**Hand-over after the customer visit**

The customer is a specialist maker of machine-tending equipment and sells through dealers. They want a six-axis industrial robot arm to load lathes, with a gripper and a lit camera fitted. Expect 1,500 a year.

**Load and reach**
- It carries 20 kg at the tool flange, with the load's centre up to 100 mm ahead of the flange and 80 mm off its axis.
- It reaches 1811 mm from the first axis to the wrist centre.
- It repeats within 0.1 mm.
- The gripper handles parts about 100 mm wide and up to 5 kg.

**Movement**
- Swing ±150°, elbow 250° in all, forearm roll ±180°, wrist tilt ±100°, flange ±200°.
- At least 150°/s on the first three axes, 300°/s on the next two and 450°/s at the flange.

**Fitting in**
- The last 600 mm, without the tool, must enter a 220 mm gap beside the chuck.
- Hoses on their present arms catch on machine doors. Nothing loose may hang outside between elbow and flange.
- Existing pedestals take four M16 on a 300 mm square. Existing tools fit ISO 9409-1-63-4-M6.
- The separate controller runs on three-phase 200 V, about 1 kW on average. Air is 6 bar.

**Site**
- Coolant spray and dust: IP54. The cell is assessed to ISO 10218-1.
- If power fails, the arm must hold its load and still know its position afterwards.
- Dealers install it with one crane hook, so 300 kg at most with the tool. They service it on site with hand tools.

The maker has a general machine shop with grinding, gear cutting, sheet-metal work and a paint line. Regular suppliers provide forgings, mouldings, castings, rubber parts, electronics, bearings and drives.

**Design reasoning**

**What 20 kg at full stretch asks**

The reach fixes the links. With J2 150 mm ahead of J1, a 790 mm lower arm, and a forearm axis 250 mm above J3 and 835 mm long, the reach is 150 + 790 + √(835² + 250²) = 1811.6 mm.

The load's centre lies 200 mm beyond the wrist centre and 80 mm off axis. The tilt axis J5 holds 20 × 9.81 × 0.215 = 42 N m, and the flange axis J6 holds 20 × 9.81 × 0.08 = 16 N m. With the arm's own weight I estimate 410 N m at J3 and 1,200 N m at J2, both to be tested.

**Where the elbow and wrist motors go**

A parallel rod would let the J3 motor sit on the turret. That saves 10 × 9.81 × 0.79 = 77 N m at J2, but a rod reaches dead centre within 180° and the elbow needs 250°. The motor goes on the elbow.

The J5 and J6 motors could sit behind the elbow and drive through tubes. Two tubes with 4 mm walls and 2 mm gaps round a 50 mm passage need a 74 mm bore, and they wind up over 600 mm. I put both motors in the forearm beside the passage. They cost J3 only 1.75 × 9.81 × (0.535 + 0.403) = 16 N m.

The forearm axis passes 250 mm above J3, so the J3 motor does not block the way into the hollow J4 spindle.

**Entering a 220 mm gap**

A forked wrist holds the tilting body on both sides. The one-sided wrist measures 193 mm across, from 60.5 mm on one side of the axis to 132.5 mm on the other. A second fork arm of only 30 mm would take it to 223 mm. So J5 hangs on one crossed-roller bearing, 70 × 100 × 13. The J6 gear ring, 72 mm across, nests inside the J5 ring, whose teeth begin at 86 mm.

**Turning the three big axes**

Cycloidal reducers bring their own main bearings, so the castings need no main bearing seats at these joints.

| Axis | Motor | Ratio | Reducer, rated / peak | Motor speed at joint speed |
|---|---|---|---|---|
| J1 | 12 N m | 123 | 980 / 2,450 N m | 3,998 rpm at 195°/s |
| J2 | 12 N m | 121 | 1,225 / 3,060 N m | 3,529 rpm at 175°/s |
| J3 | 8 N m | 124.7 | 412 / 1,029 N m | 3,740 rpm at 180°/s |

The motors are good for 4,000 rpm. J3 has almost no static margin: 410 of 412 N m. That stays open: if the moment comes out higher, J3 needs the next reducer size, which adds weight at the elbow that J2 must carry.

Nine M10 screws hold the J3 carrier to the aluminium elbow. At 48 kN each, a 16 mm head on an 11 mm hole presses with 48,000 / 106 = 450 MPa, too much for the casting. A 4 mm steel ring spreads it. The joint then holds 9 × 48 kN × 0.12 × 42 mm = 2,180 N m by friction.

**Backlash in the wrist**

Play in a gear reaches the load divided by the ratios that follow it. At a spur wheel of 18 mm radius, 0.08 mm would be 0.89 mm at the load, 200 mm out; with 50:1 behind it, that falls to 0.02 mm. So the large reduction comes after the spur gears. A 2:1 spur pair feeds a single-start hypoid of 50:1 for J4 and J5, and of 32:1 for J6. A 1:1 mitre pair takes J6 round the corner. Shims set the hypoid and mitre meshes, whose own play is not divided.

The price is friction. The hypoids pass about 61 to 67%, so 1.6 N m gives roughly 97, 85 and 58 N m at J4, J5 and J6. With poorer lubrication I expect 81, 70 and 49 N m. The ratings are 70, 70 and 42 N m.

**Wires through turning joints**

A cable loop outside J1 would need 340° at 150 mm radius, or 890 mm of slack sweeping round the base. Instead J1 has a hollow reducer with a fixed pipe, 62 mm in the bore. The J1 motor stands 112 mm off centre and drives a gear round the pipe. The wires twist freely over 530 mm, 170 / 0.53 = 320° a metre.

From turret to elbow the harness runs in a sleeve and under a channel on the lower arm. From the J4 gearbox to the flange the lines run inside, except where they cross the open side of the wrist. The four tool lines twist by (200 + 270) / 1.055 = 445° a metre. Near the end of J5's travel they bend to about 28 mm radius, tighter than the camera cable likes. This isn't settled: the cable's maker must allow the radius left at ±100°, or the lines need a wider bow.

**Iron below, aluminium above**

At 1,500 a year patterns pay, and welded boxes would need long jigging and stress relief. Base, turret and lower arm are sand-cast iron. The seven castings from the elbow outward are A356 aluminium, because J2 and J3 lift them.

The lower arm is a hollow box, 152 × 87 mm at its waist with walls of about 6.5 mm. J2's full 3,060 N m would stress it to under 30 MPa. Aluminium would save weight but bend about half as much again.

Castings take draft, cored rooms and machining stock on their seats only. Steel rings and spindles are C45, turned from tube, with seal tracks hardened and ground. Spur gears are hobbed from 16MnCr5. Cable covers and cable brackets are laser-cut and bent sheet. Gaskets are die-cut.

**Bought parts**

Reducers, motors, bearings and seals are bought, as are valves, gripper and camera. Hypoid and mitre gears come as lapped pairs, since they need special machines.

**Keeping oil in and coolant out**

Lip seals run at J1 and at J4 to J6, and O-rings or 1 mm NBR gaskets squeezed to 0.8 mm close the fixed ones. The wrist seats on metal round its gasket. No screw presses the forearm cover's end seam, so that gasket is soft foam. The wrist motors sit in a room walled off from the passage, and their wires enter through a gland.

**Assembly and service**

The J1 gear and its bearings go into the reducer first, then the turret. That unit is lowered over the pipe and bolted from below. J2, lower arm, elbow and forearm follow. The J4 gearbox and the wrist are built on the bench. The tool, the arm's harness and the covers come next, then the tool's lines, the ring light's board and window, the fingers and the fills.

In the field, ten M4 screws open the forearm cover. Both oil baths have sight glasses. An M16 eye on the J2 hub, rated 700 kg, lifts the arm.

**Check against the brief**

- Load of 20 kg: to be tested. I estimate J3 at 410 of 412 N m and J2 at 1,200 of 1,225 N m. Neither leaves room for error, so both must be worked out from the parts' weights before release, and a reducer that falls short must be larger.
- Reach: met, 1811 mm.
- Repeatability: to be tested. Mitre play alone is 0.04 / 40 × 80 = 0.08 mm at the load's offset. The hypoids add theirs, which at J5 grows 215 / 47 = 4.6 times on its way to the load. The play that the shims may leave has to be worked out from the 0.1 mm, and the mitre pair probably needs less.
- Gripper: width met, as the fingers span 86 to 116 mm. Weight missed: one cylinder's 420 N is shared by two coupled jaws, 210 N each. At a friction of 0.2 they hold 2 × 210 × 0.2 = 84 N, against 49 N for 5 kg at rest, which leaves a factor of 1.7 for fast moves. The trade asks for 2 even at rest, and on parts wet with coolant, at a friction of 0.1, the jaws hold only 2 × 210 × 0.1 = 42 N and drop 5 kg. So the cylinder must be larger, sized for wet parts in the arm's hardest stop. The gripper, not the arm, limits the part's weight.
- Travel: met as drawn. Swing ±170°, elbow 295°, roll ±200°, tilt ±140° (±100° isn't shown yet with the conduit named below), flange ±270°. Beyond about 110° of tilt the camera can touch the forearm, so the controller bars that.
- Speed: met one axis at a time, as the trade rates it, with 175°/s the slowest of the first three, then 360 and 550°/s. When J5 and J6 run together in the unfavourable sense they fall short of 300 + 450: tilting J5 also turns J6's gears, so the two share 6,000 / 64 × 6 = 562°/s. The controller slows such moves.
- 220 mm gap: met, 193 mm.
- No loose lines from elbow to flange: missed at the wrist. With the wrist straight, the four tool lines cross about 180 mm of open space between the end of the passage and the tilting body. A flexible conduit must enclose them, slim enough to run into J6's 42 mm bushing, since the tilting body's plate lies only 27 mm from the axis. Its bend has to be tested at ±100° of tilt, where the controller must then stop J5.
- Pedestal: met, with four 18 mm holes for M16 on a 300 mm square.
- Tool flange: met. The four M6 and the dowel fit, and the 50 mm passage narrows to the standard's 40 mm over the flange's last 8 mm. At 50 mm a tool's spigot would have 5 mm of play all round. The lines lose nothing, as the gripper's adapter behind it is only 32 mm wide inside.
- Supply: 200 V met; 1 kW average to be tested. The gripper is sized for 6 bar.
- IP54: to be tested. The motors of J1 to J3, the battery box, the valve terminal and the camera with its lens stand in the spray but are listed without a rating, so they must be ordered to IP54 or better.
- ISO 10218-1: to be assessed with the controller. J1 to J3 have hard stops, whose strength at full load and speed has still to be calculated.
- Power failure: met for the arm. All motors have brakes; J2's holds 20 × 121 = 2,420 N m. Cells in the base keep the position counts. Missed for the gripper: its valve latches, so it never opens when current fails, but the jaws hold by air alone and let go when the air fails too. They need a spring that holds a wet 5 kg part without air, at least 5 × 9.81 / 0.1 = 490 N at the cylinder, and a cylinder that still opens them against it.
- Mass: met, 254 kg with tool.
- One hook: the eye is strong enough; the balance is to be tested, with the lower arm 15° forward and the forearm 95° down.
- Hand tools: met for covers, oil and the motors of J1 to J4. The J5 and J6 motors also need only hand tools, but the wrist must come off first: there are 4 mm behind the J6 motor, and its shaft is 28 mm long. New taper bearings in J4 or the wrist need a spacer ground to fit, which hand tools cannot do, so they are sold ready set, in a J4 pinion housing and an exchange wrist.
- 1,500 a year: the processes suit it. The first forearm and lower-arm castings are cut open at the wrist flange and hub sides, where the metal is thickest.

The model that follows has neither the larger gripper with its spring nor the conduit yet. Both must be in it before release.

design.py (build123d, millimetres) builds the pieces and their assembly, and ends with product, the parts list, where each made piece names the folder of its shop programs. Its other words: bodies: what moves as one, the first standing still; joins: how the copies of a body hold; joints: a tree, each at 0 in the pose drawn; stops: copies that meet at the end of a range; couples: gears, screws, belts and cables; order: each copy with the way it comes from, and how far; show: about six seconds of the product at work; stands: false if it is held, hung or bolted down; mounted: what a wall, door or bench holds; yearly: how many are made in a year; spec: the ratings, loads, sizes and flows of such a product; drives: what moves each axis; tools: tool points with their payload; harnesses: wires and cables with their ends, holds and runs, cut to length; tolerances: datums, sizes and fits that matter, by piece. Part 1 of 5:

FILE: design.py
"""Six-axis industrial arm, 20 kg, 1811 mm reach, with a hollow one-sided wrist, a gripper and a camera in a ring light.

Each casting is built in the frame of its link. Round pieces are built along z, at the stations that they have on their joint's axis.
"""
import math
from bisect import bisect
from collections import namedtuple
from functools import cache
from itertools import accumulate

from build123d import *


# ---------------------------------------------------------------- axes and pose
J2_X, J2_Z = 150, 525
ARM = 790  # J2 to J3
J4_Z = 250  # J3 to the forearm's axis
FOREARM = 835  # J3 to the wrist centre
FLANGE_X = 100  # wrist centre to the tool flange
LEAN, DIP, ROLL, TILT, SPIN = 15, 51, 55, 65, -31  # lower arm back, forearm down, J4, J5, J6

AT_ARM = Pos(J2_X, 0, J2_Z) * Rot(0, -90 - LEAN, 0)
AT_ELBOW = AT_ARM * Pos(ARM, 0, 0) * Rot(0, 90 + LEAN + DIP, 0)
AT_WRIST = AT_ELBOW * Pos(FOREARM, 0, J4_Z) * Rot(ROLL, 0, 0)
AT_TILT = AT_WRIST * Rot(0, -TILT, 0)
AT_TOOL = AT_TILT * Rot(SPIN, 0, 0)
J2_AT, J3_AT, J4_AT = (J2_X, J2_Z), (ARM, 0), (0, J4_Z)


def circle_of(d, angles, at=(0, 0), first=0):
    """Points on a bolt circle: so many evenly spaced, or at the angles listed."""
    angles = [360 * k / angles for k in range(angles)] if isinstance(angles, int) else angles
    return [(at[0] + d / 2 * math.cos(math.radians(a + first)), at[1] + d / 2 * math.sin(math.radians(a + first))) for a in angles]


def both_sides(*points):
    return [(a, side * b) for a, b in points for side in (1, -1)]


def moved(points, by):
    return [(a + by[0], b + by[1]) for a, b in points]


def mirrored(half):
    """A symmetric outline from the corners on one side of its first axis."""
    return half + [(p[0], -p[1], *p[2:]) for p in half[::-1]]


def in_threes(*angles):
    """Three groups of screws, between a reducer's three cranks."""
    return [group + a for group in (60, 180, 300) for a in angles]


# ---------------------------------------------------------------- shop standards
STOCK, DRAFT, LEAD, PLAY = 3, 2, 0.5, 0.03  # machining stock, degrees of draft, lead-in chamfer, clearance of a pilot
WIDE_PLAY, TIGHT = 0.16, 0.03  # clearance of a cover's pilot, interference of a press fit
R18 = 9.728  # ISO 7 R1/8
PITCH = {3: 0.5, 4: 0.7, 5: 0.8, 6: 1, 8: 1.25, R18: 0.907, 10: 1.5, 12: 1.75, 16: 1.5, 25: 1.5, 36: 1.5}
CLEAR = {3: 3.4, 4: 4.5, 5: 5.5, 6: 6.6, 8: 9, 10: 11, 12: 13.5, 16: 18}  # ISO 273
HEAD = {3: 5.5, 4: 7, 5: 8.5, 6: 10, 8: 13, 10: 16, 12: 18}  # ISO 4762
SOCKET = {3: 2.5, 4: 3, 5: 4, 6: 5, 8: 6, 10: 8, 12: 10}
SINK = {3: 6.5, 4: 7.6, 5: 9.5, 6: 11, 8: 15, 10: 18, 12: 22}
CORD, GROOVE_W, GROOVE_DEPTH = 2, 2.8, 1.5  # ISO 3601 face seal
SHEET_T, BRACKET_SHEET_T, BEND_R = 2.28, 3.04, 3
GASKET_T, GASKET_GAP, SEAL_WASHER_T = 1, 0.8, 1  # a gasket is squeezed by a fifth
MESH_SHIM, NIP = 0.46, 0.2  # a shim chosen at assembly sets each hypoid's backlash; a bearing stands proud under its retainer
STOP_PIN_D, STOP_PIN_L, STOP_PIN_SUNK = 25, 70, 35  # ISO 8752
SEAL_RAMP, O_RING_RAMP, RAMP_ANGLE = 4, 2, 30  # lead-ins: DIN 3760 where a seal goes on lip first, ISO 3601 where an O-ring enters a bore

# ---------------------------------------------------------------- bought units
Ring = namedtuple("Ring", "bore od width")
Motor = namedtuple("Motor", "square pilot circle screw flange stator brake cap cap_d shaft_d shaft_l rotor_d disc_d sockets")
LARGE_MOTOR = Motor(130, 110, 145, 8, 14, 135, 55, 45, 90, 24, 36, 74, 100, None)
ELBOW_MOTOR = LARGE_MOTOR._replace(stator=95, brake=45, disc_d=74)
WRIST_MOTOR = Motor(60, 50, 70, 5, 7, 72, 26, 22, 52, 9, 28, 34, 30, (10, 28, 1.5))
J4_MOTOR = WRIST_MOTOR._replace(sockets=(22, 42, 3))  # it hangs outside, so its sockets are sealed
CENTRE_BEARING, J4_BEARING, WRIST_BEARING = Ring(80, 100, 10), Ring(100, 150, 20), Ring(70, 100, 13)
TAPER_BEARING, TAPER_CONE, TAPER_CUP, TAPER_PAIR = Ring(17, 40, 13.25), 12, 11, 30  # 30203, and the length of two back to back
NEEDLE_BEARING, THRUST_BEARING, TAIL_BEARING, SHAFT_BEARING = Ring(20, 28, 16), Ring(20, 35, 10), Ring(15, 35, 11), Ring(15, 24, 5)  # NK20/16, 81104, NU202, 6802
PIPE_SEAL, J4_FRONT_SEAL, J4_REAR_SEAL = Ring(70, 90, 10), Ring(110, 130, 12), Ring(100, 120, 12)
J5_SEAL, J6_FRONT_SEAL, J6_REAR_SEAL, SHAFT_SEAL = Ring(110, 125, 6), Ring(80, 95, 8), Ring(55, 63, 5), Ring(15, 24, 5)
MOTOR_SEAL = Ring(WRIST_MOTOR.shaft_d, 22, 7)  # in the nose of each wrist motor, its lip toward the oil
Gland = namedtuple("Gland", "thread length flats bore")
GLAND_H, MOTOR_GLAND, LIGHT_GLAND = 14, Gland(25, 8, 32, 8.8), Gland(16, 7, 20, 3.8)
Mesh = namedtuple("Mesh", "module pinion wheel")
J1_STAGE, J1_CRANKS, J2_CRANKS, J3_CRANKS, SPUR = Mesh(1.5, 34, 115), Mesh(1.5, 57, 36), Mesh(1.25, 18, 54), Mesh(1, 18, 51), Mesh(1, 18, 36)
J1_PINS, J2_PINS, J3_PINS, MITRE_TEETH = 56, 40, 44, 40
Hypoid = namedtuple("Hypoid", "teeth offset inner outer head_d hand phase")  # the ring's teeth lie between two diameters; the pinion has a single start
J4_HYPOID, J5_HYPOID, J6_HYPOID = Hypoid(50, 30, 124, 150, 19.8, -1, 96), Hypoid(50, 30, 86, 101, 19.8, -1, 150), Hypoid(32, 20, 55, 72, 17, 1, 288)
TOOTH_DEPTH, TIP_ROOM, FLANK_ANGLE, HYPOID_PLAY = 2.2, 0.3, 25, 0.12  # working depth, clearance under a tip, degrees, stock that lapping takes off a flank


def centres(mesh):
    return mesh.module * (mesh.pinion + mesh.wheel) / 2


def pilot_length(motor):
    return round(motor.pilot / 22, 1)


def motor_holes(motor, at=(0, 0)):
    return circle_of(motor.circle, 4, at, 45)


# ---------------------------------------------------------------- base and J1: heights above the floor
FOOT, FOOT_T, FOOT_HOLES = 343, 22, both_sides((150, 150), (-150, 150))
BASE_D, BASE_TOP, BASE_WALL, BASE_CEILING, PANEL_X = 290, 212, 18, 180, -188
PANEL_Z, PANEL_SIZE, PANEL_WINDOW, CONNECTOR_BOX = 112, (196, 164, 8), (166, 124, 10), 212
SILL_RECESS = (60, PANEL_WINDOW[0], 10)  # cored out under the window, so that its sill is a wall like the others
SILL_RECESS_AT = (PANEL_X + BASE_WALL + SILL_RECESS[0] / 2, 0)
PANEL_SCREWS = [(y, PANEL_Z + z) for y in (-91, 91) for z in (-72, 0, 72)]
POWER_AT, SIGNAL_AT, BATTERY_AT, AIR_INLET, EARTH_AT = (60, PANEL_Z - 2), (9, PANEL_Z - 2), (-49, PANEL_Z + 18), (-62, PANEL_Z - 44), (-32, PANEL_Z - 46)
BASE_EARTH_AT = (-40, 20)  # for the earth lead from the cabinet
CONNECTOR_HOLES, BATTERY_HOLES = both_sides((-16, 65), (16, 65)), both_sides((-22, 35), (22, 35))  # size 24 B bulkhead housing
CONNECTOR_SCREWS, BATTERY_SCREWS = moved(CONNECTOR_HOLES, POWER_AT) + moved(CONNECTOR_HOLES, SIGNAL_AT), moved(BATTERY_HOLES, BATTERY_AT)
STRAP_Z, STRAP_SCREWS = 10, both_sides((0, 156))
J1_CARRIER_D, J1_CARRIER_Z, J1_CARRIER_TOP, J1_PILOT, J1_CASE_D = 170, 208, 282, 202, 250
J1_CARRIER_SCREWS = circle_of(140, in_threes(-24, 0, 24))
J1_FLANGE_Z, J1_CASE_SCREWS = 239, circle_of(233, 14, first=90)  # the reducer's own holes, screwed from below
LEDGE_SCREWS, J1_OUTLET, J1_OUTLET_Y = [(7, -120), (27, -120)], (64, 294), -116  # holes in the turret's round ledge, and the grease outlet
J1_CRANK_Z, J1_WHEEL_Z, J1_WHEEL_TOP, J1_BEARING_Z = 284, 322, 340, 346
J1_SHOULDER_Z = J1_BEARING_Z + CENTRE_BEARING.width + 0.2  # the centre gear floats under it
CENTRE_RELIEF_D, CENTRE_RELIEF = 92, 1  # in the floor of both seats of the centre gear's bearings, so that only the outer ring bears
PIPE_Z, PIPE_FLANGE, PIPE_BORE, PIPE_MOUTH, PIPE_SCREWS = 196, 104, 62, 56, circle_of(92, 4, first=45)
TURRET_D, TURRET_Z, TURRET_LEDGE, TURRET_TOP, J1_MOTOR_Z = 272, 262, 340, 372, 385
J1_MOTOR_AT = (0, centres(J1_STAGE))
J1_STOP_R = 148
# DIN 580. With the lower arm 15 degrees forward and the forearm 95 down, the centre of gravity lies 140 under the eye, and the sling rises clear.
Eye = namedtuple("Eye", "thread pitch length inner outer")
LIFTING_EYE, LIFTING_AT, LIFTING_Z = Eye(16, 2, 27, 35, 63), (175, -26), 654
TRANSPORT_HOLES, TRANSPORT_Z = both_sides((-148, 58)), 338  # for the transport bracket
J1_PORTS = [(-82, 6), (-30, -56)]  # grease inlet and vent
MAST_SCREWS = [(55, 24), (72, 24)]
HOOD_Y, HOOD_TOP, HOOD_SCREWS = -100, 560, [(-22, 361), (-22, 381)]
FLAP_SCREWS = [(-76, 480), (-40, 480)]
POST_AT, POST_D, POST_TOP = (-54, 28), 15.875, HOOD_TOP - 5 + BEND_R  # it carries the cover's far end
CLEAT_SCREWS, CLEAT_X, CLEAT_Y, CLEAT_BEND = [(-80, -32), (-58, -48)], -80, -88, 40

# ---------------------------------------------------------------- J2, lower arm and J3: stations along y
J2_MOTOR_Y, J2_CRANK_Y, J2_SEAT_Y, J2_FLANGE_Y, J2_CARRIER_Y = 5, -58, -78, -105, -140
J2_CASE_D, J2_PILOT, J2_CARRIER_D, J2_CASE_CIRCLE = 221, 186, 160, 204
J2_ARM_SCREWS = circle_of(122, in_threes(-30, -10, 10, 30)) + circle_of(76, in_threes(0))
J2_OUTLETS, J2_INLET, J3_PORTS, J3_PORT_Y = circle_of(124, [120, 240]), (J2_X, J2_Z + 76), [(ARM + 44, 0), (ARM - 24, 0)], -176
ARM_Y, HUB_FACE_Y, HUB_R, TOP_R, ARM_WALL = -112, -165, 128, 88, 6.5
WAIST, HUB_FLARE, TOP_FLARE, ARM_FACE_Y, ARM_END_Y, ARM_EDGE_R = 76, 15, 3.5, -200, -178, 26
CORE_HOLES, CORE_PLUG_D = [(230, 0), (420, 0), (610, 0)], 52
CHANNEL_Y, CHANNEL_SCREWS = -202, both_sides((206, 44), (612, 44))
CHANNEL_X, CHANNEL_WALL_X, CHANNEL_HALF, CHANNEL_WALL, CHANNEL_SLOPE = (110, 730), (165, 655), 25, 27, 80
CHANNEL_TIES, CHANNEL_SPARES = (122, 255, 565, 674, 701), (226, 592)  # slots for ties; holes in the feet for the user's clips
WEB_Y, RIB_T, RIBS_X = -40, 31, (85, 203)  # the upright's inner face, and the two ribs that carry the arm's side moment
J2_LUG, J2_LUG_Y = [(117, -29, 3), (147, -21, 4), (147, 21, 4), (117, 29, 3)], -82  # it meets a buffer 2 degrees past each end of J2's range
BUFFER_D, BUFFER_H, BUFFER_Y, REAR_BUFFER, FRONT_BUFFER = 30, 25, -94, (22, 448), (138, 388)
J3_MOTOR_Y, J3_WALL_Y, J3_CARRIER_Y, J3_FLANGE_Y, J3_CRANK_Y = -32, -52, -68, -92, -146
J3_CASE_D, J3_PILOT, J3_CARRIER_D, J3_CASE_CIRCLE = 159, 132, 112, 146
J3_CARRIER_SCREWS = circle_of(84, in_threes(-24, 0, 24))
J3_INLET, J3_INLET_Z = (0, -44), -88  # grease goes in on the motor's side, passes through the reducer and leaves by the lower arm
J3_STOP, J3_BUFFER = circle_of(198, [210.5]), Ring(STOP_PIN_D - 0.6, 36, 32)  # the lug meets it 1 degree past each end of J3's range
J3_LUG, J3_LUG_Y = [(76, -33.7, 2), (93, -33.7, 3), (99, -12, 40), (99, 12, 40), (93, 33.7, 3), (76, 33.7, 2), (83.5, 12, 30), (83.5, -12, 30)], -77
J2_CASE_O_RING, J3_CASE_O_RING = (J2_PILOT - 2 * GROOVE_DEPTH, J2_SEAT_Y + 5), (J3_PILOT - 2 * GROOVE_DEPTH, ARM_Y - 5)  # groove root and station

# ---------------------------------------------------------------- elbow casing and J4: x along the forearm from J3
ELBOW_Y, SHELF_Z, BOX_FLATS, BOX_REAR, BOX_FRONT, BOX_BORE = -72, 131, 208, 90, 221, 176
J4_TEETH_X, J4_RING_X, J4_BEARING_X, NECK_X, J4_BORE = 144, 158, 170, 223, 66
J4_COVER_SCREWS, J4_CLAMP_SCREWS, J4_RING_SCREWS = circle_of(194, 8, first=22.5), circle_of(161, 8), circle_of(112, 8)
NECK_SCREWS, COLLAR_SCREWS = circle_of(83, 8, first=22.5), circle_of(83, 4)
J4_PINION_AT = (J4_TEETH_X + TOOTH_DEPTH - J4_HYPOID.head_d / 2, J4_HYPOID.offset)
J4_PAD_Z, J4_NOSE_D, J4_RIM_D, J4_RIM_SUNK = 137, 48, 54, 4
J4_MOTOR_AT = (J4_PINION_AT[0] + centres(SPUR), J4_PINION_AT[1])
J4_BLOCK, J4_BLOCK_AT, J4_O_RING_AT, J4_DOWELS = (95, 96, 10), (148.5, 30), (142.5, 30), [(184, -4), (184, 64)]
J4_DRIVE_SCREWS = moved(both_sides((-21, 41), (21, 41)), J4_PINION_AT)
J4_HOOD_X, J4_HOOD_Z, J4_HOOD_SCREWS = J4_BLOCK_AT[0] + J4_BLOCK[0] / 2, -12, [(12, 124), (48, 124)]
J4_GLASS, J4_INLET, J4_VENT, J4_DRAIN = (128, J4_Z + 10), (128, J4_Z - 22), (158, J4_Z + 26), (158, J4_Z - 26)
CASE_T, CASE_POCKET, BEARING_SUNK, WHEEL_L, WHEEL_BORE, TEETH_W = 32, 18.5, 5.5, 15.5, 12, 8  # the spur stages of J4, J5 and J6 are alike
J4_NOSE_Z = J4_PAD_Z + BEARING_SUNK + TAPER_PAIR
ELBOW_PLATE_Y, ELBOW_PLATE_SCREWS = -103, [(100, 58), (160, 116)]
SHELF_SCREWS, VALVE_PLATE_T, VALVE_SCREWS = both_sides((-25, 46), (48, 46)), 4.76, both_sides((-92, 22), (44, 22))
GUIDE_SCREWS = [(-78, -12), (-78, 12)]
COUPLER_AT, COUPLER_SCREWS = (-80, 45), [(-101, 45), (-59, 45)]

# ---------------------------------------------------------------- forearm and wrist: x from the wrist centre
NECK_W, FOREARM_END, WRIST_X, COVER_END, SEAM_Y, PASSAGE = NECK_X - FOREARM, -240, -208, -258, -76, 50
# x, half height, y of the tube's side, of the widest line and of the motors' side, fullness toward the motors and toward the tube
FULL_SECTION, DRAWN_SECTION = (64, 47, -60, -123, 4, 4.2), (63.2, 46.2, -60, -122.2, 4, 4.2)
FOREARM_ROWS = [(NECK_W - STOCK, 57, 57, 0, -57, 2.4, 2.4), (-575, 57, 56, -4, -59, 2.5, 2.5), (-535, 60, 52, -25, -78, 3, 3.1), (-492, 64, 48, -55, -117, 3.8, 4), (-465, *FULL_SECTION), (FOREARM_END + STOCK, *FULL_SECTION)]
NECK_FACET = [(NECK_W - 8, 55), (-572, 55.5, 50), (-542, 71, 40), (-524, 91), (NECK_W - 8, 91)]  # on each diagonal of the motors' side
WRIST_ROWS = [(-196, 62, -28, -64, -121.6, 3.9, 5), (-160, 61, -32, -68, -121.5, 3.9, 5), (-112, 59, -60, -80, -121, 3.8, 4), (-80, 57, -61, -81, -120, 3.6, 4), (-30, 57, -61, -81, -113, 3.4, 4)]
BAY, BAY_AT, BAY_X, PARTITION_Y = (68, 107, 4), (-68.5, 0), -496, -28  # the two motors' sealed room, walled off from the passage
# The wrist motors' wires are drawn out through a hatch in the partition, tied to the gland plate's bracket in the open, and go back in with the plate.
HATCH, HATCH_AT, HATCH_Y = (86, 26, 8), (-426, 31), BAY_AT[0] + BAY[0] / 2 - 2
GLAND_PLATE_SIZE, GLAND_PLATE_T, GLAND_PLATE_SCREWS = (122, 38, 10), 7.94, [(-53, 0), (53, 0)]
GLAND_AT, ANCHOR_AT, ANCHOR_TIE = (28, 0), (-22, -6), 21  # on the plate: the gland, the bracket's fold, and the height of its tie
ANCHOR_SCREWS = moved([(-7, 9), (7, 9)], ANCHOR_AT)
COVER_SCREWS, COVER_NOTCHES = (both_sides(*[(x, 58.8 + out) for x in (-470, -402, -334, -270)], (-504 - out, 42)) for out in (0, 1.5))
PAD_HOLES, PAD_Z = [(x, y) for x in (-340, -256) for y in (-38, 10)], 63
WRIST_SCREWS, WRIST_DOWELS, WRIST_FLANGE_X = both_sides((-14, 42), (30, 33)), [(-24, 27), (36, -8)], -190
WRIST_WASHER, WRIST_SEAT_X = Ring(8.4, 18, 3), WRIST_FLANGE_X - 1.5  # hardened, on a spot face: a screw's 30 kN bear at about 160 MPa
CASE_SCREWS, STAND_SCREWS, STAND_DOWELS = both_sides((-30, 53)) + [(-112, 5), (-32, -18)], [(-76, -43), (-44, -43)], [(-91, -42), (-56, -42)]
J5_TEETH_Y, J6_TEETH_Y = -86.4, -89.2  # the rings' tips; the J6 pinion passes over the J5 ring
J5_PINION_AT, J6_PINION_AT = ((y + TOOTH_DEPTH - pair.head_d / 2, side * pair.offset) for y, pair, side in ((J5_TEETH_Y, J5_HYPOID, 1), (J6_TEETH_Y, J6_HYPOID, -1)))
J5_MOTOR_AT, J6_MOTOR_AT = ((y + math.sqrt(centres(SPUR) ** 2 - (z - motor_z) ** 2), motor_z) for (y, z), motor_z in ((J5_PINION_AT, 20), (J6_PINION_AT, -20)))
WRIST_PINIONS, J6_MOTOR_X, NEEDLE_X, COLLAR_W = [J5_PINION_AT, J6_PINION_AT], -372, -70, 5
THRUST_X = NEEDLE_X - NEEDLE_BEARING.width
GASKET_BED, GASKET_BED_AT = (100, 109, 24), (-100, 0)  # the gasket lies in it, and the wrist seats on the metal round it
INLET_PLANE, INLET_SEAT = Pos(-219, -41, 63) * Rot(-25, 0, 0), -7  # the wrist's oil inlet leans, to open into the J5 pinion's pocket
HEAD_D, HEAD_Y, HEAD_BORE = 140, -53, 121
CAP_D, CAP_SLANT, CAP_CENTRE = 148, 15, (1, -97, 0)
CAP_PLANE = Pos(CAP_CENTRE) * Rot(0, 0, CAP_SLANT)
CAP_SCREWS, CAP_NOTCHES = (circle_of(d, 7, first=180) for d in (136, 139))
CAP_GLASS, CAP_GLASS_Y, CAP_PLUG, CAP_PLUG_Y = (-6, 36), -16, (-26, -26), -16
HUB_Y, HUB_PILOT_Y, HUB_LAND_Y, J5_BEARING_Y, HUB_END_Y, RING_WEB_Y, HUB_NOSE_D, MITRE_POCKET = -48, -45, -59.5, -63, -71, -80, 46, 86
HUB_NOSE_Y, MITRE_NUT_Y = HUB_PILOT_Y - TAPER_PAIR, -86.5
J5_CLAMP_Y, WRIST_DRAIN, WRIST_DRAIN_Y = J5_BEARING_Y - WRIST_BEARING.width + NIP, (-124, 5), -60
J5_CLAMP_SCREWS, J5_RING_SCREWS, J5_RING_DOWELS = circle_of(110, 8), circle_of(58, [a for a in range(0, 360, 30) if a % 180]), circle_of(58, 2)
MITRE_R, MITRE_FLOOR, MITRE_SHIM = 40, 32.6, 1  # each mitre shim is ground to between 0.6 and 1.4 at assembly
TILT_SCREWS, TILT_DOWELS, TILT_FACE_Y = circle_of(101, [80, 113, 147, 180, 213, 247, 280]), circle_of(100, [96.5, 263.5]), -27
J6_REAR_X, J6_BEARING_X, J6_FACE_X, J6_CAP_X, J6_JOINT_X, J6_BODY_D = 25, 71, 79, 96, 76, 120
WRIST_VENT, WRIST_VENT_Z = (58, 0), 57
J6_CAP_SCREWS, J6_RING_SCREWS = circle_of(109, [30, 70, 110, 150, 210, 250, 290, 330]), circle_of(61, 8, first=22.5)
TOOL_SCREWS, TOOL_PIN, TOOL_BORE, TOOL_BORE_L = circle_of(63, 4, first=45), circle_of(63, [90]), 40, 8  # ISO 9409-1-63-4-M6; the passage narrows to its bore at the flange's face

# ---------------------------------------------------------------- tool: x along J6, z toward the camera
ADAPTER_END, BRACKET_T, GRIPPER_END, JAW_END, FINGER_END = 175, 12.7, 236, 250, 300
BRACKET_END = ADAPTER_END + BRACKET_T
ADAPTER_SCREWS, ADAPTER_DOWELS = circle_of(35, 4, first=45), circle_of(35, 2, first=90)
GRIPPER_W, GRIPPER_SEAT_X, GRIPPER_SCREWS, GRIPPER_DOWELS = 50, 228, both_sides((-19, 36), (19, 36)), both_sides((0, 36))
JAW_Z, JAW_STROKE, FINGER_SCREWS = 34, 15, [(0, -8), (0, 8)]
LIGHT_AT, LIGHT_D, LIGHT_BORE, LIGHT_END, BOARD_X = (0, 146), 176, 57, 220, 208
LIGHT_SCREWS, CAMERA_SCREWS = circle_of(110, [250, 290]), circle_of(48, 4, LIGHT_AT, 45)
WINDOW_SCREWS, BOARD_SCREWS, LED_CIRCLE, LEDS = circle_of(169, 8) + circle_of(65, 4, first=45), circle_of(142, 4, first=45), 112, 12
LIGHT_ROOM, LIGHT_REBATE, FOAM_T, FOAM_GAP = (78, 156), (71, 163), 2, 1.4  # between the inner and the outer wall; a foam ring in a rebate of each seals the window


# ================================================================ sketches and features
WAYS = {"+X": (1, 0, 0), "-X": (-1, 0, 0), "+Y": (0, 1, 0), "-Y": (0, -1, 0), "+Z": (0, 0, 1), "-Z": (0, 0, -1)}
FACING = {"X": "+X", "Y": "-Y", "Z": "+Z"}  # sketches across an axis read (y, z), (x, z) and (x, y)
CUT = Mode.SUBTRACT


def point(axis, level, at):
    return {"X": (level, at[0], at[1]), "Y": (at[0], level, at[1]), "Z": (at[0], at[1], level)}[axis]


def plane(way, level=0, at=(0, 0)):
    return Plane(point(way[1], level, at), x_dir=(0, 1, 0) if way[1] == "X" else (1, 0, 0), z_dir=WAYS[way])


def sketch(shape, axis="Z", level=0, at=(0, 0)):
    """A circle (its diameter), a rounded rectangle (width, height, radius) or a polygon [(a, b) or (a, b, radius), ...] across an axis."""
    with BuildSketch(plane(FACING[axis], level, at)) as drawn:
        if isinstance(shape, list):
            clockwise = sum(p[0] * q[1] - q[0] * p[1] for p, q in zip(shape, shape[1:] + shape[:1])) < 0
            Polygon(*[p[:2] for p in (shape[::-1] if clockwise else shape)], align=None)
            for a, b, radius in (p for p in shape if len(p) == 3):
                fillet(drawn.vertices().sort_by_distance((a, b, 0))[0], radius)
        elif isinstance(shape, tuple):
            RectangleRounded(*shape) if shape[2] else Rectangle(*shape[:2])
        else:
            Circle(shape / 2)
    return drawn.sketch.face()


def prism(shape, axis, start, end, at=(0, 0), mode=Mode.ADD):
    """Extrudes a sketch along an axis, at one point or at each of a list."""
    faces = [sketch(shape, axis, start, p) for p in (at if isinstance(at, list) else [at])]
    extrude(faces, abs(end - start), dir=WAYS[("+" if end > start else "-") + axis], mode=mode)


def boss(shape, axis, start, end, at=(0, 0), edge=0, draft=DRAFT, mode=Mode.ADD):
    """A cast pad or pocket: it tapers from start to end, where its edge is rounded."""
    way = Vector(WAYS[("+" if end > start else "-") + axis])
    for p in at if isinstance(at, list) else [at]:
        face = sketch(shape, axis, start, p)
        with BuildPart(mode=Mode.PRIVATE) as pad:
            extrude(face, abs(end - start), dir=way)
            walls = [f for f in pad.faces() if abs(f.normal_at().dot(way)) < 0.5]
            add(pad.part.solid().draft(walls, Plane(face.center(), z_dir=way), draft), mode=Mode.REPLACE)
            if edge:
                fillet(pad.faces().sort_by(Axis((0, 0, 0), way))[-1].edges(), edge)
        add(pad.part, mode=mode)


def blend(builder, radius, *near):
    """Rounds the chains of hollow edges whose middles lie nearest these points."""
    beside, hollow = {}, []
    for face in builder.faces():
        for edge in face.edges():
            beside.setdefault(edge, []).append(face)
    for edge, faces in beside.items():
        if len(faces) == 2:
            a, b = (face.normal_at(edge @ 0.5) for face in faces)
            hollow += [edge] * (a.dot(b) < 0.95 and builder.part.is_inside(edge @ 0.5 + (a - b).normalized() * 0.2))
    chains = [min(Wire.combine(hollow), key=lambda chain: (chain.bounding_box().center() - at).length) for at in near]
    chosen = [edge for edge in hollow if any((edge @ 0.5 - link @ 0.5).length < 0.001 for chain in chains for link in chain.edges())]
    add(builder.solid().fillet(radius, chosen), mode=Mode.REPLACE)


def spin(profile, axis="Z", at=(0, 0), mode=Mode.ADD):
    """Revolves a closed profile of (diameter, station) or (diameter, station, corner radius) about an axis."""
    face = sketch([(p[0] / 2, *p[1:]) for p in profile], "Y")
    where = plane("+" + axis, 0, at)
    revolve(where.location * face, Axis(where.origin, where.z_dir), mode=mode)


def octagon(flats, radius, corner=None):
    half = flats / 2
    side = corner * math.sqrt(2) - half if corner else half * math.tan(math.radians(22.5))
    return [(a, b, radius) for a, b in ((half, -side), (half, side), (side, half), (-side, half), (-half, side), (-half, -side), (-side, -half), (side, -half))]


def hexagon(flats):
    return circle_of(flats / math.cos(math.radians(30)), 6)


# ---------------------------------------------------------------- machined features, listed by the side that the tool comes from
Side = namedtuple("Side", "way features frame", defaults=(None,))
Mill = namedtuple("Mill", "shape top floor at fit deep ramp", defaults=((0, 0), False, False, 0))  # a face, pocket or seat; a fit has a lead-in, unless it lies too deep for one; ramp: the length of one for a seal
Groove = namedtuple("Groove", "bore top at", defaults=((0, 0),))  # for the O-ring of this bore
Annulus = namedtuple("Annulus", "inner outer top floor at", defaults=((0, 0),))  # a pocket between two diameters
Drill = namedtuple("Drill", "d top floor points kind", defaults=("twist",))  # twist, flat or ream
Tap = namedtuple("Tap", "d top floor points pilot pitch", defaults=(None, None))  # pilot: where the tap drill ends, if it goes on; pitch: if not that of PITCH


def sunk(size, top, seat, floor, points):
    """Counterbored holes for cap screws."""
    return [Drill(SINK[size], top, seat, points, "flat"), Drill(CLEAR[size], seat, floor, points)]


def tap_drill(feature, out):
    """The hole that a tap needs; out is the sign of the side that it comes from."""
    pitch = feature.pitch or PITCH[feature.d]
    floor = feature.floor - out * 3 * pitch if feature.pilot is None else feature.pilot
    return Drill(round(feature.d - pitch + 0.01, 1), feature.top, floor, feature.points, "flat" if feature.d >= 25 else "twist")


def drilled(hole, out):
    tip = 0 if hole.kind == "flat" else 0.3 * hole.d
    return [(hole.d, hole.floor), (0, hole.floor - out * tip)]


def lead_in(ramp):
    """The length and the depth of a seal's ramp, or without one of the usual chamfer."""
    return (ramp, ramp * math.tan(math.radians(RAMP_ANGLE))) if ramp else (LEAD, LEAD)


def machine(sides):
    """Cuts the listed features from the part that is being built."""
    for way, features, frame in sides:
        axis, out = way[1], 1 if way[0] == "+" else -1
        for f in features:
            with BuildPart(mode=Mode.PRIVATE) as cutter:
                if isinstance(f, Mill) and f.fit and not f.deep:
                    length, drop = lead_in(f.ramp)
                    spin([(0, f.top), (f.shape + 2 * drop, f.top), (f.shape, f.top - out * length), (f.shape, f.floor), (0, f.floor)], axis)
                elif isinstance(f, Mill):
                    prism(f.shape, axis, f.top, f.floor)
                elif isinstance(f, Groove):
                    inner, outer, floor = f.bore + CORD - GROOVE_W, f.bore + CORD + GROOVE_W, f.top - out * GROOVE_DEPTH
                    spin([(inner, f.top), (outer, f.top), (outer, floor), (inner, floor)], axis)
                elif isinstance(f, Annulus):
                    spin([(f.inner, f.top), (f.outer, f.top), (f.outer, f.floor), (f.inner, f.floor)], axis)
                elif isinstance(f, Tap):
                    pilot = tap_drill(f, out)
                    spin([(0, f.top), (f.d, f.top), (f.d, f.floor), (pilot.d, f.floor), *drilled(pilot, out)], axis)
                elif f.kind == "ream":
                    pilot = Drill(f.d - 0.2, f.top, f.floor - out, f.points)
                    spin([(0, f.top), (f.d, f.top), (f.d, f.floor), (pilot.d, f.floor), *drilled(pilot, out)], axis)
                else:
                    spin([(0, f.top), (f.d, f.top), *drilled(f, out)], axis)
            places = f.points if isinstance(f, (Drill, Tap)) else f.at if isinstance(f.at, list) else [f.at]
            add([(frame or Location()) * Pos(point(axis, 0, p)) * cutter.part for p in places], mode=CUT)


# ---------------------------------------------------------------- turned pieces
# From the first station: (diameter, up to this station), ...; ramps: {station: length} of the outer edges that lead a seal on
Turned = namedtuple("Turned", "start outside inside ramps", defaults=((), {}))


def stepped(start, steps, sign, ramps={}):
    """The outer (sign 1) or inner (-1) contour of a turned piece, with a lead-in on every edge that stands out."""
    def lead(d, station, way, step):
        length, drop = lead_in(ramps.get(station))
        return [(d - sign * min(2 * drop, step), station), (d, station + way * length)][::way]
    contour = []
    for k, (d, end) in enumerate(steps):
        before = sign * (d - steps[k - 1][0]) if k else math.inf
        after = sign * (d - steps[k + 1][0]) if k + 1 < len(steps) else math.inf
        contour += lead(d, start, 1, before) if d and (before > 4 * LEAD or before > 0 and start in ramps) else [(d, start)]
        contour += lead(d, end, -1, after) if d and after > 4 * LEAD else [(d, end)]
        start = end
    return list(dict.fromkeys(contour))


def turn(piece):
    inside = stepped(piece.start, piece.inside, -1) or [(0, piece.start), (0, piece.outside[-1][1])]
    spin(stepped(piece.start, piece.outside, 1, piece.ramps) + inside[::-1])


Teeth = namedtuple("Teeth", "module count start end")
BACKLASH = 0.04


def tip_d(module, count):
    return module * (count + 2)


def half_gap(r, module, pitch, thinned=BACKLASH):
    """Half the angle between two involute flanks at the radius r; pitch is the pitch radius."""
    pressure = [math.acos(min(pitch * math.cos(math.radians(20)) / at, 1)) for at in (r, pitch)]
    here, at_pitch = (math.tan(angle) - angle for angle in pressure)
    return (math.pi * module + 2 * thinned) / (4 * pitch) + here - at_pitch


def hob(teeth):
    """Cuts involute teeth, 20 degrees, into the blank; one tooth lies on +x."""
    module, count, start, end = teeth
    pitch = module * count / 2
    base, root, tip = pitch * math.cos(math.radians(20)), pitch - 1.25 * module, pitch + 1.1 * module
    on_flank = lambda r: (r * math.cos(half_gap(r, module, pitch)), r * math.sin(half_gap(r, module, pitch)))
    flank = [on_flank(r) for r in (max(base, root), (max(base, root) + tip) / 2, tip)]
    foot = [on_flank(root)] if base > root else []
    other = [(x, -y) for x, y in flank]
    with BuildSketch(Plane.XY.offset(start)) as gap:
        with BuildLine():
            ThreePointArc(*flank)
            Polyline(flank[2], (tip + module, 0), other[2])
            ThreePointArc(*other)
            Polyline(flank[0], *foot, *[(x, -y) for x, y in foot], other[0])
        make_face()
    extrude([gap.sketch.face().rotate(Axis.Z, 360 * (k + 0.5) / count) for k in range(count)], end - start, dir=(0, 0, 1), mode=CUT)


# ---------------------------------------------------------------- bent sheet
Leaf = namedtuple("Leaf", "outline holes flaps", defaults=((), ()))  # holes: (shape, points), ...
Flap = namedtuple("Flap", "start end angle leaf")  # it lies to the left of the edge from start to end; a positive angle folds it up


def fold(leaf, thickness=SHEET_T, frame=Location()):
    extrude(frame * sketch(leaf.outline), thickness)
    for shape, points in leaf.holes:
        extrude([frame * sketch(shape, at=p) for p in points], thickness, mode=CUT)
    for start, end, angle, child in leaf.flaps:
        edge = frame * Pos(*start) * Rot(0, 0, math.degrees(math.atan2(end[1] - start[1], end[0] - start[0])))
        length, centre = math.dist(start, end), thickness + BEND_R if angle > 0 else -BEND_R
        hinge = Plane(edge * Pos(0, 0, centre))
        revolve(edge * sketch((length, thickness, 0), "Y", 0, (length / 2, thickness / 2)), Axis(hinge.origin, hinge.x_dir * math.copysign(1, angle)), abs(angle))
        fold(child, thickness, edge * Pos(0, 0, centre) * Rot(angle, 0, 0) * Pos(0, 0, -centre))


# ---------------------------------------------------------------- flowing bodies
def section(x, half, far, mid, near, n_near, n_far):
    """The outline across X: widest at y = mid, reaching to y = near and y = far. n: 2 an ellipse, 6 nearly square."""
    edges = []
    for high, power in ((near - mid, n_near), (far - mid, n_far)):
        if abs(high) < 1e-6:
            edges.append(Edge.make_line((x, mid, half), (x, mid, -half)))
            continue
        turns = [k * math.pi / 400 for k in range(401)]
        fine = [(mid + high * (abs(math.sin(t)) ** (2 / power) if 0 < k < 400 else 0), half * math.copysign(abs(math.cos(t)) ** (2 / power), math.cos(t))) for k, t in enumerate(turns)]
        fine = [(y - (y - mid) / abs(high) * abs(z) * math.tan(math.radians(DRAFT)), z) for y, z in fine]  # draft from the parting
        run = [0, *accumulate(math.dist(a, b) for a, b in zip(fine, fine[1:]))]
        spots = [(bisect(run, run[-1] * k / 16) - 1, run[-1] * k / 16) for k in range(1, 16)]
        between = [[a + (b - a) * (s - run[i]) / (run[i + 1] - run[i]) for a, b in zip(fine[i], fine[i + 1])] for i, s in spots]
        ways = [Vector(0, math.copysign(run[-1] / 16, way * high), 0) + Vector(0, 0, -run[-1] / 16 * math.tan(math.radians(DRAFT)) * (far == mid)) for way in (1, -1)]
        edges.append(Edge.make_spline([Vector(x, *p) for p in (fine[0], *between, fine[-1])], ways, parameters=list(range(17)), scale=False))
    return Face(Wire(edges))


def even(rows, count):
    """Rows at even steps, on curves that pass through the given ones and never overshoot them."""
    steps = [math.hypot(b[0] - a[0], max(abs(v - u) for u, v in zip(a[1:5], b[1:5]))) for a, b in zip(rows, rows[1:])]
    rates = [[(v - u) / h for u, v in zip(a, b)] for a, b, h in zip(rows, rows[1:], steps)]
    slopes = [rates[0], *([2 * p * q / (p + q) if p * q > 0 else 0 for p, q in zip(a, b)] for a, b in zip(rates, rates[1:])), rates[-1]]
    for i in range(count):
        s, k = i * sum(steps) / (count - 1), 0
        while k < len(steps) - 1 and s > steps[k]:
            s, k = s - steps[k], k + 1
        t, h = s / steps[k], steps[k]
        yield [(1 + 2 * t) * (1 - t) ** 2 * a + t * (1 - t) ** 2 * h * p + t * t * (3 - 2 * t) * b + t * t * (t - 1) * h * q for a, b, p, q in zip(rows[k], rows[k + 1], slopes[k], slopes[k + 1])]


def flow(rows, count=20, mode=Mode.ADD):
    """Lofts a smooth body along X."""
    loft([section(*row) for row in even(rows, count)], mode=mode)


# ================================================================ castings: the skin, the cored room, and the machining
@cache
def base_skin():
    with BuildPart() as skin:
        loft([sketch((334, 334, 138), "Z", 10), sketch((BASE_D, BASE_D, 138), "Z", BASE_TOP + STOCK)])
        fillet(skin.faces().sort_by(Axis.Z)[-1].edges(), 10)
        boss((110, CONNECTOR_BOX, 10), "Z", -STOCK, BASE_TOP + 2, (PANEL_X + 49.5, 0), edge=4, draft=1)  # connector box
        boss((FOOT, FOOT, 22), "Z", -STOCK, FOOT_T + 2, edge=4)
        blend(skin, 6, (0, 0, 106), (-159, CONNECTOR_BOX / 2, 10))
    return skin.part


@cache
def base_room():
    with BuildPart() as room:
        loft([sketch((334 - 2 * BASE_WALL, 334 - 2 * BASE_WALL, 122), "Z", -STOCK), sketch((BASE_D - 2 * BASE_WALL + 8, BASE_D - 2 * BASE_WALL + 8, 122), "Z", BASE_CEILING - 2)])
        fillet(room.faces().sort_by(Axis.Z)[-1].edges(), 14)
        boss(PANEL_WINDOW, "X", PANEL_X - 20, -90, (0, POWER_AT[1]), draft=1)
        boss(SILL_RECESS, "Z", -STOCK, PANEL_Z, SILL_RECESS_AT)
        boss(PIPE_BORE - 6, "Z", BASE_CEILING - 10, BASE_TOP + 20)
    return room.part


BASE_CUTS = [
    Side("-Z", [Mill((520, 460, 45), -8, 0), Mill((36, 332, 10), 0, STRAP_Z), Tap(5, STRAP_Z, STRAP_Z + 10, STRAP_SCREWS),
                Drill(SINK[12], BASE_CEILING - 4, BASE_CEILING, J1_CARRIER_SCREWS, "flat"), Drill(CLEAR[16], 0, FOOT_T + 4, FOOT_HOLES)]),
    Side("+Z", [Mill((480, 380, 26), BASE_TOP + 6, BASE_TOP), Mill(J1_CARRIER_D, BASE_TOP, J1_CARRIER_Z, fit=True), Mill(PIPE_FLANGE, J1_CARRIER_Z, PIPE_Z, fit=True),
                Mill(PIPE_BORE + 2, PIPE_Z, BASE_CEILING - 4), Groove(116, J1_CARRIER_Z), Groove(72, PIPE_Z), Drill(CLEAR[12], J1_CARRIER_Z, BASE_CEILING - 1, J1_CARRIER_SCREWS),
                Tap(5, PIPE_Z, PIPE_Z - 10, PIPE_SCREWS), Drill(STOP_PIN_D, BASE_TOP, BASE_TOP - STOP_PIN_SUNK, [(-J1_STOP_R, 0)], "flat"), Drill(34, FOOT_T + 4, FOOT_T, FOOT_HOLES, "flat")]),
    Side("-X", [Mill((290, 310, 45), PANEL_X - 14, PANEL_X, (0, PANEL_Z - 6)), Tap(5, PANEL_X, PANEL_X + 11, PANEL_SCREWS + [BASE_EARTH_AT])])]


def make_base():
    with BuildPart() as base:
        add(base_skin())
        add(base_room(), mode=CUT)
        machine(BASE_CUTS)
    return base.part


@cache
def turret_skin():
    foot = TURRET_Z - STOCK
    with BuildPart() as skin:
        spin([(0, foot), (TURRET_D + 2, foot), (TURRET_D - 2, 318, 12), (TURRET_D - 16, TURRET_LEDGE + 2, 4), (210, TURRET_LEDGE + 2, 3), (206, TURRET_TOP, 8), (0, TURRET_TOP)])
        boss((140, 140, 22), "Z", TURRET_LEDGE + 14, J1_MOTOR_Z + STOCK, J1_MOTOR_AT, edge=2)  # J1 motor seat
        loft([sketch((84, 84, 38), "Z", 300, J1_MOTOR_AT), sketch((140, 140, 22), "Z", TURRET_LEDGE + 14, J1_MOTOR_AT)])
        boss((64, 150, 12), "Z", 298, TRANSPORT_Z + 2, (-136, 0), edge=5)  # transport ledges
        boss([(100, -92, 10), (204, -92, 10), (204, 52, 16), (100, 52, 10)], "Z", 300, TRANSPORT_Z + 2, edge=5)
        boss(50, "Z", foot, 310, (J1_STOP_R - 3, 0))
        prism([(-160, 304), (-120, 266), (-120, 304)], "Y", -30, 30)
        boss([(-8, -100, 8), (203, -86, 8), (203, -30, 8), (48, -30, 20), (-8, -62, 8)], "Z", 330, 370, edge=5)  # the upright's foot
        boss([(8, 360), (196, 360), (212, 424), (J2_X, J2_Z), (32, 540)], "Y", -52, J2_SEAT_Y + 3)
        boss([(46, 350), (202, 350), (202, 372, 30), (226, 440), (J2_X, J2_Z), (46, 480)], "Y", J2_SEAT_Y + 3, WEB_Y)
        with BuildPart():  # two ribs that close in an arch under the hub
            prism([(-50, 332), (48, 332), (48, 352, 10), (4, 436, 30), (4, 480), (-50, 480)], "X", *RIBS_X)
            left, right = RIBS_X[0] + RIB_T, RIBS_X[1] - RIB_T
            boss([(left, 326), (right, 326), (right, 422, 26), (left, 422, 26)], "Y", 50, WEB_Y, edge=6, draft=1, mode=CUT)
        spin([(0, J2_SEAT_Y - STOCK), (240, J2_SEAT_Y - STOCK), (243, -39, 12), (190, -28, 10), (180, J2_MOTOR_Y + STOCK), (0, J2_MOTOR_Y + STOCK)], "Y", J2_AT)
        boss(46, "Z", J2_Z + 74, LIFTING_Z + 2, LIFTING_AT, edge=2)
        boss((24, 44, 8), "Y", -72, HOOD_Y - 2, (HOOD_SCREWS[0][0], 370))
        front, top = FRONT_BUFFER[0] + STOCK, REAR_BUFFER[1] + STOCK
        boss([(3, 358, 5), (front, 358, 5), (front, 410), (80, 420), (46, top, 5), (3, top, 5)], "Y", -66, BUFFER_Y - BUFFER_D / 2)  # abutment of the J2 buffers
        feet = [(RIBS_X[0], 0, TURRET_TOP), (RIBS_X[0], WEB_Y, 398), (66, WEB_Y, TURRET_TOP)], [(right, 8, TURRET_LEDGE)], [(left, 8, TURRET_LEDGE + 2)], [(J2_X, WEB_Y, 370)]
        for corners in feet:  # where ribs and web stand on the plate
            add(skin.solid().fillet(4, [min(skin.edges(), key=lambda edge: (edge @ 0.5 - Vector(at)).length) for at in corners]), mode=Mode.REPLACE)
    return skin.part


@cache
def turret_room():
    with BuildPart() as room:
        spin([(0, TURRET_Z - STOCK), (J1_PILOT - 5, TURRET_Z - STOCK), (J1_PILOT - 9, 310), (182, J1_BEARING_Z - 2, 3), (72, J1_BEARING_Z - 2), (68, TURRET_TOP + 25), (0, TURRET_TOP + 25)])
        spin([(0, 310), (64, 310, 4), (68, 348), (102, 362, 6), (105, J1_MOTOR_Z + 25), (0, J1_MOTOR_Z + 25)], "Z", J1_MOTOR_AT)
        spin([(0, J2_SEAT_Y - 28), (172, J2_SEAT_Y - 28), (167, -42, 4), (104, -40, 4), (101, J2_MOTOR_Y + 28), (0, J2_MOTOR_Y + 28)], "Y", J2_AT)
    return room.part

TURRET_CUTS = [
    Side("-Z", [Mill((420, 360, 45), TURRET_Z - 6, TURRET_Z), Mill(J1_PILOT, TURRET_Z, J1_CRANK_Z + 16, fit=True), Mill(116, J1_BEARING_Z - 3, J1_BEARING_Z),
                Mill(CENTRE_BEARING.od, J1_BEARING_Z, J1_SHOULDER_Z, fit=True), Mill(CENTRE_RELIEF_D, J1_SHOULDER_Z, J1_SHOULDER_Z + CENTRE_RELIEF), Groove(208, TURRET_Z),
                Tap(10, TURRET_Z, TURRET_Z + 20, J1_CASE_SCREWS), Drill(STOP_PIN_D, TURRET_Z, TURRET_Z + STOP_PIN_SUNK, [(J1_STOP_R, 0)], "flat")]),
    Side("+Z", [Mill((170, 170, 34), J1_MOTOR_Z + 6, J1_MOTOR_Z, (0, J1_MOTOR_AT[1] + 4)), Mill(LARGE_MOTOR.pilot, J1_MOTOR_Z, J1_MOTOR_Z - 8, J1_MOTOR_AT, True),
                Groove(116, J1_MOTOR_Z, J1_MOTOR_AT), Tap(8, J1_MOTOR_Z, J1_MOTOR_Z - 19, motor_holes(LARGE_MOTOR, J1_MOTOR_AT)),
                Mill(PIPE_SEAL.od + 11, J1_MOTOR_Z + 6, TURRET_TOP),
                Mill(PIPE_SEAL.od, TURRET_TOP, TURRET_TOP - PIPE_SEAL.width, fit=True), Mill(PIPE_SEAL.bore + 8, TURRET_TOP - PIPE_SEAL.width, J1_BEARING_Z + CENTRE_BEARING.width - 1),
                Drill(16, TURRET_LEDGE + 6, TURRET_LEDGE, LEDGE_SCREWS, "flat"),
                Drill(48, LIFTING_Z + 6, LIFTING_Z, [LIFTING_AT], "flat"), Tap(LIFTING_EYE.thread, LIFTING_Z, LIFTING_Z - 31, [LIFTING_AT], pitch=LIFTING_EYE.pitch),
                Drill(20, TRANSPORT_Z + 6, TRANSPORT_Z, TRANSPORT_HOLES, "flat"), Tap(10, TRANSPORT_Z, TRANSPORT_Z - 20, TRANSPORT_HOLES), Tap(6, TURRET_TOP, TURRET_TOP - 12, MAST_SCREWS + CLEAT_SCREWS),
                Tap(8, TURRET_TOP, TURRET_TOP - 14, [POST_AT]), Tap(R18, TURRET_TOP, TURRET_TOP - 11, J1_PORTS, J1_BEARING_Z - 3)]),
    Side("-Y", [Mill(244, ARM_Y, J2_SEAT_Y, J2_AT), Mill(J2_PILOT, J2_SEAT_Y, J2_CRANK_Y - 2, J2_AT, True, ramp=O_RING_RAMP),
                Tap(10, J2_SEAT_Y, J2_SEAT_Y + 21, circle_of(J2_CASE_CIRCLE, 16, J2_AT)), Mill((44, 84, 10), HOOD_Y - 6, HOOD_Y, (HOOD_SCREWS[0][0] - 4, 388)), Tap(6, HOOD_Y, HOOD_Y + 12, HOOD_SCREWS),
                Mill((74, 24, 10), ARM_Y, J2_SEAT_Y, (REAR_BUFFER[0] + 4, REAR_BUFFER[1] + 12)), Mill((24, 76, 10), ARM_Y, J2_SEAT_Y, (FRONT_BUFFER[0] + 12, FRONT_BUFFER[1] - 4)),
                Drill(16, J1_OUTLET_Y - 12, J1_OUTLET_Y, [J1_OUTLET], "flat"), Tap(8, J1_OUTLET_Y, J1_OUTLET_Y + 12, [J1_OUTLET], -72)]),
    Side("+Y", [Mill(186, J2_MOTOR_Y + 6, J2_MOTOR_Y, J2_AT), Mill(LARGE_MOTOR.pilot, J2_MOTOR_Y, J2_MOTOR_Y - 8, J2_AT, True),
                Groove(116, J2_MOTOR_Y, J2_AT), Tap(8, J2_MOTOR_Y, J2_MOTOR_Y - 19, motor_holes(LARGE_MOTOR, J2_AT)), Tap(R18, J2_MOTOR_Y, J2_MOTOR_Y - 11, [J2_INLET], -44)])]
TURRET_JIG = [Side("+Z", [Tap(8, REAR_BUFFER[1], REAR_BUFFER[1] - 22, [(REAR_BUFFER[0], BUFFER_Y)]), Tap(8, TURRET_LEDGE, TURRET_LEDGE - 14, LEDGE_SCREWS)]),
              Side("+X", [Tap(8, FRONT_BUFFER[0], FRONT_BUFFER[0] - 22, [(BUFFER_Y, FRONT_BUFFER[1])])])]


def make_turret():
    with BuildPart() as turret:
        add(turret_skin())
        add(turret_room(), mode=CUT)
        machine(TURRET_CUTS + TURRET_JIG)
    return turret.part


def arm_outline(y):
    """Two round hubs that flow into a parallel waist."""
    def flare(x, radius, degrees, way):
        a = math.radians(degrees)
        return (x + way * radius * math.sin(a), radius * math.cos(a)), (x + way * (radius - WAIST * math.cos(a)) / math.sin(a), WAIST)
    edge = [*flare(0, HUB_R, HUB_FLARE, 1), *flare(ARM, TOP_R, TOP_FLARE, -1)[::-1]]
    other = [(x, -z) for x, z in edge]
    with BuildSketch(plane("-Y", y)) as outline:
        with BuildLine():
            FilletPolyline(*edge, radius=450)
            FilletPolyline(*other, radius=450)
            ThreePointArc(edge[0], (-HUB_R, 0), other[0])
            ThreePointArc(edge[-1], (ARM + TOP_R, 0), other[-1])
        make_face()
    return outline.sketch.face()


@cache
def lower_arm_skin():
    back = ARM_Y - 1
    with BuildPart() as skin:
        extrude(arm_outline(back), 100, dir=(0, -1, 0))
        draft([f for f in skin.faces() if abs(f.normal_at().Y) < 0.5], plane("-Y", back), DRAFT)
        prism([(-140, ARM_END_Y), (52, ARM_END_Y, 150), (150, ARM_FACE_Y, 200), (682, ARM_FACE_Y, 150), (752, ARM_END_Y, 120), (900, ARM_END_Y), (900, -230), (-140, -230)], "Z", -140, 140, mode=CUT)
        walls = [f for f in skin.faces() if abs(f.normal_at().Y) < 0.1]
        fillet([e for f in walls for e in f.edges() if e.bounding_box().max.Y < back - 40], ARM_EDGE_R)
        loft([sketch([(-96, -96, 95), (78, -96, 24), (78, 96, 24), (-96, 96, 95)], "Y", HUB_FACE_Y - 2),
              sketch([(-112, -112, 111), (122, -112, 30), (122, 112, 30), (-112, 112, 111)], "Y", HUB_FACE_Y - 40)], mode=CUT)  # the hub's sunk face
        boss(J3_CASE_D + 5, "Y", back - 4, ARM_Y + STOCK, J3_AT)
        boss(J3_LUG, "Y", back, J3_LUG_Y, J3_AT, draft=1)
        boss(J3_LUG, "Y", back, ARM_Y - 40, J3_AT, edge=1, draft=1)
        boss(20, "Y", CHANNEL_Y + 8, CHANNEL_Y - 2, CHANNEL_SCREWS, draft=10)
        boss(J2_LUG, "Y", back, J2_LUG_Y, draft=1)
    return skin.part


@cache
def lower_arm_room():
    back = ARM_Y - 1 - ARM_WALL
    with BuildPart() as room:
        inner = WAIST - ARM_WALL - 1
        boss([(162, -inner - 9, 24), (230, -inner, 200), (672, -inner, 24), (672, inner, 24), (230, inner, 200), (162, inner + 9, 24)], "Y", back, ARM_FACE_Y + ARM_WALL, edge=ARM_EDGE_R - ARM_WALL)
        boss((582, 124, 24), "Y", back, ARM_END_Y + 2, (421, 0), edge=14)
        boss(CORE_PLUG_D - 2 * STOCK, "Y", back - 6, ARM_Y + 30, CORE_HOLES)
        spin([(0, ARM_Y + 25), (230, ARM_Y + 25), (232, ARM_Y), (228, -146, 12), (176, -146, 3), (172, J2_CARRIER_Y + 6), (0, J2_CARRIER_Y + 6)], "Y")
        spin([(0, ARM_Y + 25), (122, ARM_Y + 25), (124, ARM_Y), (121, J3_CRANK_Y - 9, 4), (60, J3_CRANK_Y - 16), (0, J3_CRANK_Y - 16)], "Y", J3_AT)
    return room.part


LOWER_ARM_CUTS = [
    Side("+Y", [Mill(J3_CASE_D + 5, ARM_Y + 6, ARM_Y, J3_AT), Mill(J3_PILOT, ARM_Y, ARM_Y - 22, J3_AT, True, ramp=O_RING_RAMP), Mill(J3_PILOT - 4, ARM_Y - 22, J3_CRANK_Y - 4, J3_AT),
                Tap(6, ARM_Y, ARM_Y - 17, circle_of(J3_CASE_CIRCLE, 16, J3_AT, 11.25)),
                Mill(190, J2_CARRIER_Y + 8, J2_CARRIER_Y + 4), Mill(J2_CARRIER_D, J2_CARRIER_Y + 4, J2_CARRIER_Y, fit=True), Groove(146, J2_CARRIER_Y), Drill(16, J2_CARRIER_Y, J2_CARRIER_Y - GROOVE_DEPTH, J2_ARM_SCREWS, "flat"),
                Mill(CORE_PLUG_D, ARM_Y - 1, ARM_Y - ARM_WALL - 2, CORE_HOLES, True),
                Mill((80, 30, 10), ARM_Y, ARM_Y - 30, (0, HUB_R + 14))]),  # takes off the gate
    Side("-Y", [*sunk(10, HUB_FACE_Y - 3, HUB_FACE_Y, J2_CARRIER_Y + 1, J2_ARM_SCREWS), Drill(24, HUB_FACE_Y - 3, HUB_FACE_Y, J2_OUTLETS, "flat"),
                Tap(8, HUB_FACE_Y, HUB_FACE_Y + 13, J2_OUTLETS, J2_CARRIER_Y + 1), Drill(18, J3_PORT_Y - 6, J3_PORT_Y, J3_PORTS, "flat"), Tap(8, J3_PORT_Y, J3_PORT_Y + 13, J3_PORTS, -154),
                Drill(22, CHANNEL_Y - 4, CHANNEL_Y, CHANNEL_SCREWS, "flat"), Tap(6, CHANNEL_Y, CHANNEL_Y + 17, CHANNEL_SCREWS)])]


def make_lower_arm():
    with BuildPart() as arm:
        add(lower_arm_skin())
        add(lower_arm_room(), mode=CUT)
        machine(LOWER_ARM_CUTS)
    return arm.part


@cache
def elbow_skin():
    def ridged(flats):
        """An octagon whose top and bottom fall away from the parting line."""
        corners, peak = octagon(flats, 8), flats / 2 + 1.2
        return [*corners[:3], (0, peak), *corners[3:7], (0, -peak), corners[7]]
    side = [(-93, -93, 92), (97, -93, 92), (97, SHELF_Z + STOCK, 4), (-46, SHELF_Z + STOCK, 10), (-93, 84, 14)]
    with BuildPart() as skin:
        loft([sketch(ridged(flats), "X", x, J4_AT) for x, flats in ((BOX_REAR - STOCK, BOX_FLATS), (178, BOX_FLATS), (BOX_FRONT + STOCK, 166))], ruled=True)
        boss(side, "Y", 0, ELBOW_Y + 2, edge=1.2, draft=1.5)
        boss(side, "Y", 0, 62, edge=1.2, draft=1.5)
        boss(J3_CARRIER_D + 24, "Y", ELBOW_Y + 6, ELBOW_Y - 2)
        boss([(60, -42, 8), (208, 122, 16), (208, 196, 8), (92, 196, 8), (92, 128), (60, 128)], "Y", -26, ELBOW_Y + 3)  # web from the hub to the gearbox
        for y in (-60, 58):
            boss([(62, 120), (96, 120), (96, 178), (90, 178), (90, 146), (72, 146, 6)], "Y", 0, y, draft=1.5)
        boss((J4_BLOCK[0] + 6, J4_BLOCK[1] + 4, 12), "Z", 200, J4_PAD_Z - STOCK, (J4_BLOCK_AT[0] - 2, J4_BLOCK_AT[1]), draft=1)
        boss(42, "Y", J3_MOTOR_Y + 4, ELBOW_Y - 2, J3_STOP)
        boss(22, "Y", ELBOW_Y + 8, ELBOW_PLATE_Y - 2, ELBOW_PLATE_SCREWS)
        prism([(-66, 172), (-98, 176, 3), (-103, 212), (-66, 212)], "X", 118, 154)  # pad for the zero mark
        blend(skin, 4, (151, 31, 163), (160, -69, 116), (-74, -49, -51))
        prism(box(92, 104, -30, 58), "Z", J4_PAD_Z - STOCK, 165)  # the pad runs into the wall behind it
        prism([(-66, 184), (-92, 188, 3), (-94, 213), (-66, 214)], "X", 172, 198)  # pad at the gearbox's front
    return skin.part
